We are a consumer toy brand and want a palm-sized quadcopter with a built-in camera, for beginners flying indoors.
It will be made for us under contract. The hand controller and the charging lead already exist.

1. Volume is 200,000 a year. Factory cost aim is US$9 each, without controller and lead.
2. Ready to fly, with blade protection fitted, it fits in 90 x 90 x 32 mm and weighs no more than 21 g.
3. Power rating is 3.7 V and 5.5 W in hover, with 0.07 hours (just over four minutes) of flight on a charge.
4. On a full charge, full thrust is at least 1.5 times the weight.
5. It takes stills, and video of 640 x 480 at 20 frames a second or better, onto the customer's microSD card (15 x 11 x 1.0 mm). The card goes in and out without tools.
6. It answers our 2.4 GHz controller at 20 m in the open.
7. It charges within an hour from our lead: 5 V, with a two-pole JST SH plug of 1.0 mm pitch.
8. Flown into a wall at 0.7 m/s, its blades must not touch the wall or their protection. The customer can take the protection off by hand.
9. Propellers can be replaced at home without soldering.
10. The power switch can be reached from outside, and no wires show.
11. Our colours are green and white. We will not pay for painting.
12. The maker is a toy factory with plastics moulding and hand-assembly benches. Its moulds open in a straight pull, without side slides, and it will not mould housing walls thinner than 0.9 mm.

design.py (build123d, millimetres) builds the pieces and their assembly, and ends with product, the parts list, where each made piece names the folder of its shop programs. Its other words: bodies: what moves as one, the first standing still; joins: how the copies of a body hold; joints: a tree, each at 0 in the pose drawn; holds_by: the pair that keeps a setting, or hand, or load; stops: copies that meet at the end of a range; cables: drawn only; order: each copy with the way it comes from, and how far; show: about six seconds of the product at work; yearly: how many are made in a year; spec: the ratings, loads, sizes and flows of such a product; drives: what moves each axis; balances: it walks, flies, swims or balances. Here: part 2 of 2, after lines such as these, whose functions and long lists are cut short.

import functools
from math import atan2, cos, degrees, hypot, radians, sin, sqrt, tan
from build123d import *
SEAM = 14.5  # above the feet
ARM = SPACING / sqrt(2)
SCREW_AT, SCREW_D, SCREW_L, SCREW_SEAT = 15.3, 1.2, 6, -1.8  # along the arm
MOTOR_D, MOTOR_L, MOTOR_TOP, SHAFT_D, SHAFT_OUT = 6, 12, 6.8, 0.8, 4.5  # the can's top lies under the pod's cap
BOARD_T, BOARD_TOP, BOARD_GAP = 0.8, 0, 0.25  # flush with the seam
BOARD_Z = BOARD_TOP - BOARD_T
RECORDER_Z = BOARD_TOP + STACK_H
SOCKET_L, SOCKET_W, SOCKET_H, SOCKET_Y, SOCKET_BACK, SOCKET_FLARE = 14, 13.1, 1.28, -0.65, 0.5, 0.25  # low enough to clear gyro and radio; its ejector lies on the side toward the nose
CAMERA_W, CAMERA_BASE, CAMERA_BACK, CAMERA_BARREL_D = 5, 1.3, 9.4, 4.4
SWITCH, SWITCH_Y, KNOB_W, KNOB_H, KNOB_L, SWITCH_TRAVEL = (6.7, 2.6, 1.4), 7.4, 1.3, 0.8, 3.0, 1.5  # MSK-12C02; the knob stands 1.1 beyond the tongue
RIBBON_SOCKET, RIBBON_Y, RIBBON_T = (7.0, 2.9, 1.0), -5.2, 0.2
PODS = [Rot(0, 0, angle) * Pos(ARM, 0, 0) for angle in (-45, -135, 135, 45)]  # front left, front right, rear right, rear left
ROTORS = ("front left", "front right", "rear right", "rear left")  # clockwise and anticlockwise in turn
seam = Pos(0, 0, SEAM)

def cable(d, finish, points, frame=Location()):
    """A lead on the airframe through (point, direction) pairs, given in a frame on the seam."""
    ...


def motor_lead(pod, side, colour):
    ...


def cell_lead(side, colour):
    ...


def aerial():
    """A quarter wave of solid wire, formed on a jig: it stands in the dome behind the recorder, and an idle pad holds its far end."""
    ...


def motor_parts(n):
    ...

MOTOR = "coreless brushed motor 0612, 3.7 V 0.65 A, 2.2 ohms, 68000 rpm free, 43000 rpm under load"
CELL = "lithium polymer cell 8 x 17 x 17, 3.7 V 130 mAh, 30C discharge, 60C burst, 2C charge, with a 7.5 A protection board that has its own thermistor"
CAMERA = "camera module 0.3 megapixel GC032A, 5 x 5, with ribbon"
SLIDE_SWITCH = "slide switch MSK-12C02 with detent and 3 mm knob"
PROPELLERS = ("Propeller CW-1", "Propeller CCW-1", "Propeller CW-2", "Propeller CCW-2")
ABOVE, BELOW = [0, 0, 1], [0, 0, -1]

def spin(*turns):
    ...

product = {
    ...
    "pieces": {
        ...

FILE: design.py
        "Cell cushion": {"folder": "cell_cushion", "material": "foam", "finish": "black foam"},
        "Foam tape": {"folder": "foam_tape", "material": "foam", "finish": "black foam"},
        # two motors are timed for each sense and told apart by their leads; all four stand under one name
        "Motor can": {"bought": MOTOR, "material": "steel", "finish": "nickel", "grams": 0.52},
        "Motor magnet": {"bought": MOTOR, "material": "neodymium", "finish": "nickel", "grams": 0.5},
        "Motor bush": {"bought": MOTOR, "material": "sintered bronze", "finish": "bronze", "grams": 0.01},
        "Motor end cap": {"bought": MOTOR, "material": "PA6", "finish": "white plastic", "grams": 0.02},
        "Motor brush": {"bought": MOTOR, "material": "phosphor bronze", "finish": "brass", "grams": 0.003},
        "Motor shaft": {"bought": MOTOR, "material": "stainless steel 420", "finish": "steel", "grams": 0.06},
        "Motor winding": {"bought": MOTOR, "material": "copper", "finish": "copper", "grams": 0.23},
        "Switch": {"bought": SLIDE_SWITCH, "finish": "steel", "grams": 0.06},
        "Switch slider": {"bought": SLIDE_SWITCH, "finish": "black plastic", "grams": 0.01},
        "Charging socket": {"bought": "socket JST SH, 2 poles, side entry, 1 A", "finish": "#e8e0c8 plastic", "grams": 0.04},
        "Cell": {"bought": CELL, "finish": "aluminium", "grams": 3.5},
        "Cell head": {"bought": CELL, "finish": "#e0b414 plastic", "grams": 0.3},
        "Stack socket": {"bought": "board-to-board socket, 10 ways, 0.5 pitch, 2.5 stack, 0.5 A a way", "finish": "black plastic", "grams": 0.03},
        "Stack plug": {"bought": "board-to-board plug, 10 ways, 0.5 pitch, 2.5 stack, 0.5 A a way", "finish": "black plastic", "grams": 0.02},
        "Card socket": {"bought": f"microSD socket, push-push, {SOCKET_H} high", "finish": "black plastic", "grams": 0.35},
        "Memory card": {"bought": "microSD card 2 GB", "finish": "black plastic", "grams": 0.25},
        "Ribbon socket": {"bought": "FPC socket with flip lock, 10 ways, 0.5 pitch", "finish": "#e8e0c8 plastic", "grams": 0.03},
        "Camera": {"bought": CAMERA, "finish": "black plastic", "grams": 0.12},
        "Lens": {"bought": CAMERA, "material": "acrylic", "finish": "#2a1240 plastic", "grams": 0.01},
        "Screw": {"bought": f"TAPPING {SCREW_D}x{SCREW_L}"},
    },
    "bodies": {
        "airframe": ["Lower shell-1"],
        **{f"{name} rotor": [f"Motor shaft-{n}", f"Motor winding-{n}", PROPELLERS[n - 1]] for n, name in enumerate(ROTORS, 1)},
        "slider": ["Switch slider-1"],
    },
    "joins": [
        ["Top shell-1", "Lower shell-1", "snap"],
        *[[f"Motor can-{n}", holder, "press"] for n in range(1, 5) for holder in ("Lower shell-1", "Flight board-1")],
        *[[propeller_copy, f"Motor shaft-{n}", "press"] for n, propeller_copy in enumerate(PROPELLERS, 1)],
        *[[f"Guard-{n}", "Top shell-1", "snap"] for n in range(1, 5)],
        ["Switch-1", "Flight board-1", "solder"], ["Charging socket-1", "Flight board-1", "solder"],
        ["Card socket-1", "Recorder board-1", "solder"], ["Ribbon socket-1", "Recorder board-1", "solder"],
        ["Stack socket-1", "Flight board-1", "solder"], ["Stack plug-1", "Recorder board-1", "solder"], ["Stack plug-1", "Stack socket-1", "press"],
        # the foams are self-adhesive
        ["Foam pad-1", "Flight board-1", "glue"], ["Cell cushion-1", "Foam pad-1", "glue"], ["Cell cushion-1", "Cell-1", "glue"],
        ["Foam tape-1", "Card socket-1", "glue"], ["Foam tape-1", "Flight board-1", "glue"],
        ["Cell head-1", "Cell-1", "glue"],  # taped on by the cell's maker
        ["Camera-1", "Lower shell-1", "glue"],
        ["Memory card-1", "Card socket-1", "press"],
    ],
    "joints": [
        *[{"name": name, "type": "hinge", "on": "airframe", "moves": f"{name} rotor", "at": list((seam * pod * Pos(0, 0, MOTOR_TOP)).position), "axis": ABOVE}
          for name, pod in zip(ROTORS, PODS)],
        {"name": "power", "type": "slide", "on": "airframe", "moves": "slider", "at": [-SWITCH_TRAVEL / 2, SWITCH_Y, SEAM + BOARD_Z - SWITCH[2] / 2],
         "axis": [1, 0, 0], "range": [0, SWITCH_TRAVEL], "holds_by": ["Switch slider-1", "Switch-1"]},
    ],
    "stops": [{"joint": "power", "at": at, "between": ["Switch slider-1", "Switch-1"]} for at in (0, SWITCH_TRAVEL)],
    # Direct drive; 0.50 mN m an ampere, 2.2 ohms, 0.06 A free. The blades' coefficients are 0.14 for thrust and 0.10 for power.
    # A rotor hovers at 32,000 rpm with 0.16 mN m and 0.38 A, and at 3.7 V runs 43,000 rpm with 0.29 mN m. Peak is the stall torque.
    # With 0.25 ohms in cell and leads, full thrust is 1.7 times the weight on a full cell, 1.4 at 3.7 V and 1.3 at 3.5 V.
    "drives": [{"joint": name, "by": [f"Motor can-{n}", f"Motor shaft-{n}"], "rated": 0.00029, "peak": 0.0008, "speed": 43000 * 6, "brake": False}
               for n, name in enumerate(ROTORS, 1)],
    "balances": True,
    # BAT: the cell, 3.7 V, by its two leads to J1: 1.5 A in hover and 2.8 A at full throttle (it bears 3.9), 6.9 A at most with four rotors at rest (it bears 7.8, and cuts off at 7.5).
    # It is charged at 0.21 A by U5 from VBUS, 5 V from a USB lead in the tail socket J2.
    # VSYS: BAT behind the main transistor Q5, which the slide switch turns on; with the switch off, motors and logic are dead.
    # Motors 1 to 4: 0.65 A each (1.7 A stalled) from VSYS, by two leads to J3 to J6, switched low-side by Q1 to Q4 (5 A) with flyback diodes. No brakes or encoders.
    # R1 to R4, 0.02 ohms under Q1 to Q4, show U1 each motor's current. It cuts all four when one stays held, and at closed throttle, a tip-over or a lost signal.
    # +3V0: regulator U4, 50 mA, for controller U1, motion sensor U2 (I2C), radio U3 (SPI, wire aerial at TP3) and the four arm lamps.
    # Recorder: VSYS, ground, still and video triggers by the board-to-board connector J7. Its own 2.8 V, 0.2 A, which holds down to 2.9 V of VSYS,
    # feeds the JPEG recorder chip, its flash, the card and, by the ribbon, the camera.
    "cables": [
        *[motor_lead(pod, side, colour) for pod, colours in zip(PODS, 2 * [("red", "blue"), ("white", "black")]) for side, colour in zip((1, -1), colours)],
        cell_lead(1, "red"), cell_lead(-1, "black"),
        cable(RIBBON_T, "#c87820 plastic", [((0, -CAMERA_BACK, 1.2), (0, 1, 0)), ((0, -CAMERA_BACK + 1.2, 2.5), (0, 0, 1)),
                                           ((0, RIBBON_Y - RIBBON_SOCKET[1] / 2 - 0.5, RECORDER_Z + BOARD_T + RIBBON_SOCKET[2] / 2), (0, 1, 0)),
                                           ((0, RIBBON_Y + 0.5, RECORDER_Z + BOARD_T + RIBBON_SOCKET[2] / 2), (0, 1, 0))]),
        aerial(),
    ],
    "order": [
        {"put": ["Lower shell-1"]},
        {"group": "recorder", "steps": [
            {"put": ["Recorder board-1"]},
            {"put": ["Card socket-1"], "from": BELOW, "travel": 5},
            {"put": ["Stack plug-1"], "from": BELOW, "travel": 5},
            {"put": ["Ribbon socket-1"], "from": ABOVE, "travel": 5},
            {"put": ["Foam tape-1"], "from": BELOW, "travel": 5}]},
        # a jig sets each motor's height and turns its terminals toward the arm, and the ring keeps it so; all leads are soldered on this open chassis
        {"group": "chassis", "steps": [
            {"put": ["Flight board-1"]},
            {"put": ["Switch-1", "Switch slider-1"], "from": BELOW, "travel": 5},
            {"put": ["Charging socket-1", "Stack socket-1"], "from": ABOVE, "travel": 5},
            *[{"put": motor_parts(n), "from": BELOW, "travel": 16} for n in range(1, 5)],
            {"put": ["Foam pad-1"], "from": BELOW, "travel": 5},
            {"put": ["Cell cushion-1"], "from": BELOW, "travel": 5},
            {"put": ["Cell-1", "Cell head-1"], "from": BELOW, "travel": 8}]},
        {"put": ["@chassis"], "from": ABOVE, "travel": 18},  # pressed home on the four cans' tops
        # the ribbon is plugged in on the bench; then the recorder goes down onto its connector, and with it the camera into its pocket
        {"put": ["@recorder", "Camera-1", "Lens-1"], "from": ABOVE, "travel": 12},
        {"put": ["Top shell-1"], "from": ABOVE, "travel": 18},
        {"put": [f"Screw-{n}" for n in range(1, 5)], "from": BELOW, "travel": 18},
        {"put": list(PROPELLERS), "from": ABOVE, "travel": 8},
        *[{"put": [f"Guard-{n}"], "from": list(pod.position / ARM), "travel": 10} for n, pod in enumerate(PODS, 1)],
        {"put": ["Memory card-1"], "from": [1, 0, 0], "travel": 18},
    ],
    "show": [
        {"move": {"power": SWITCH_TRAVEL}, "seconds": 0.5},
        {"light": True, "seconds": 0.4},
        {"move": spin(1, 1, 1, 1), "seconds": 0.8, "steady": True},
        {"move": spin(5, 5, 5, 5), "seconds": 1.6, "steady": True},
        {"move": spin(8, 8, 10, 10), "seconds": 1.4, "steady": True},
        {"move": spin(13, 11, 15, 13), "seconds": 1.4, "steady": True},
    ],
    "spec": {"grams": 17, "size": [79, 79, 28.5], "volts": 3.7, "watts": 5.5, "run_hours": 0.07},
}
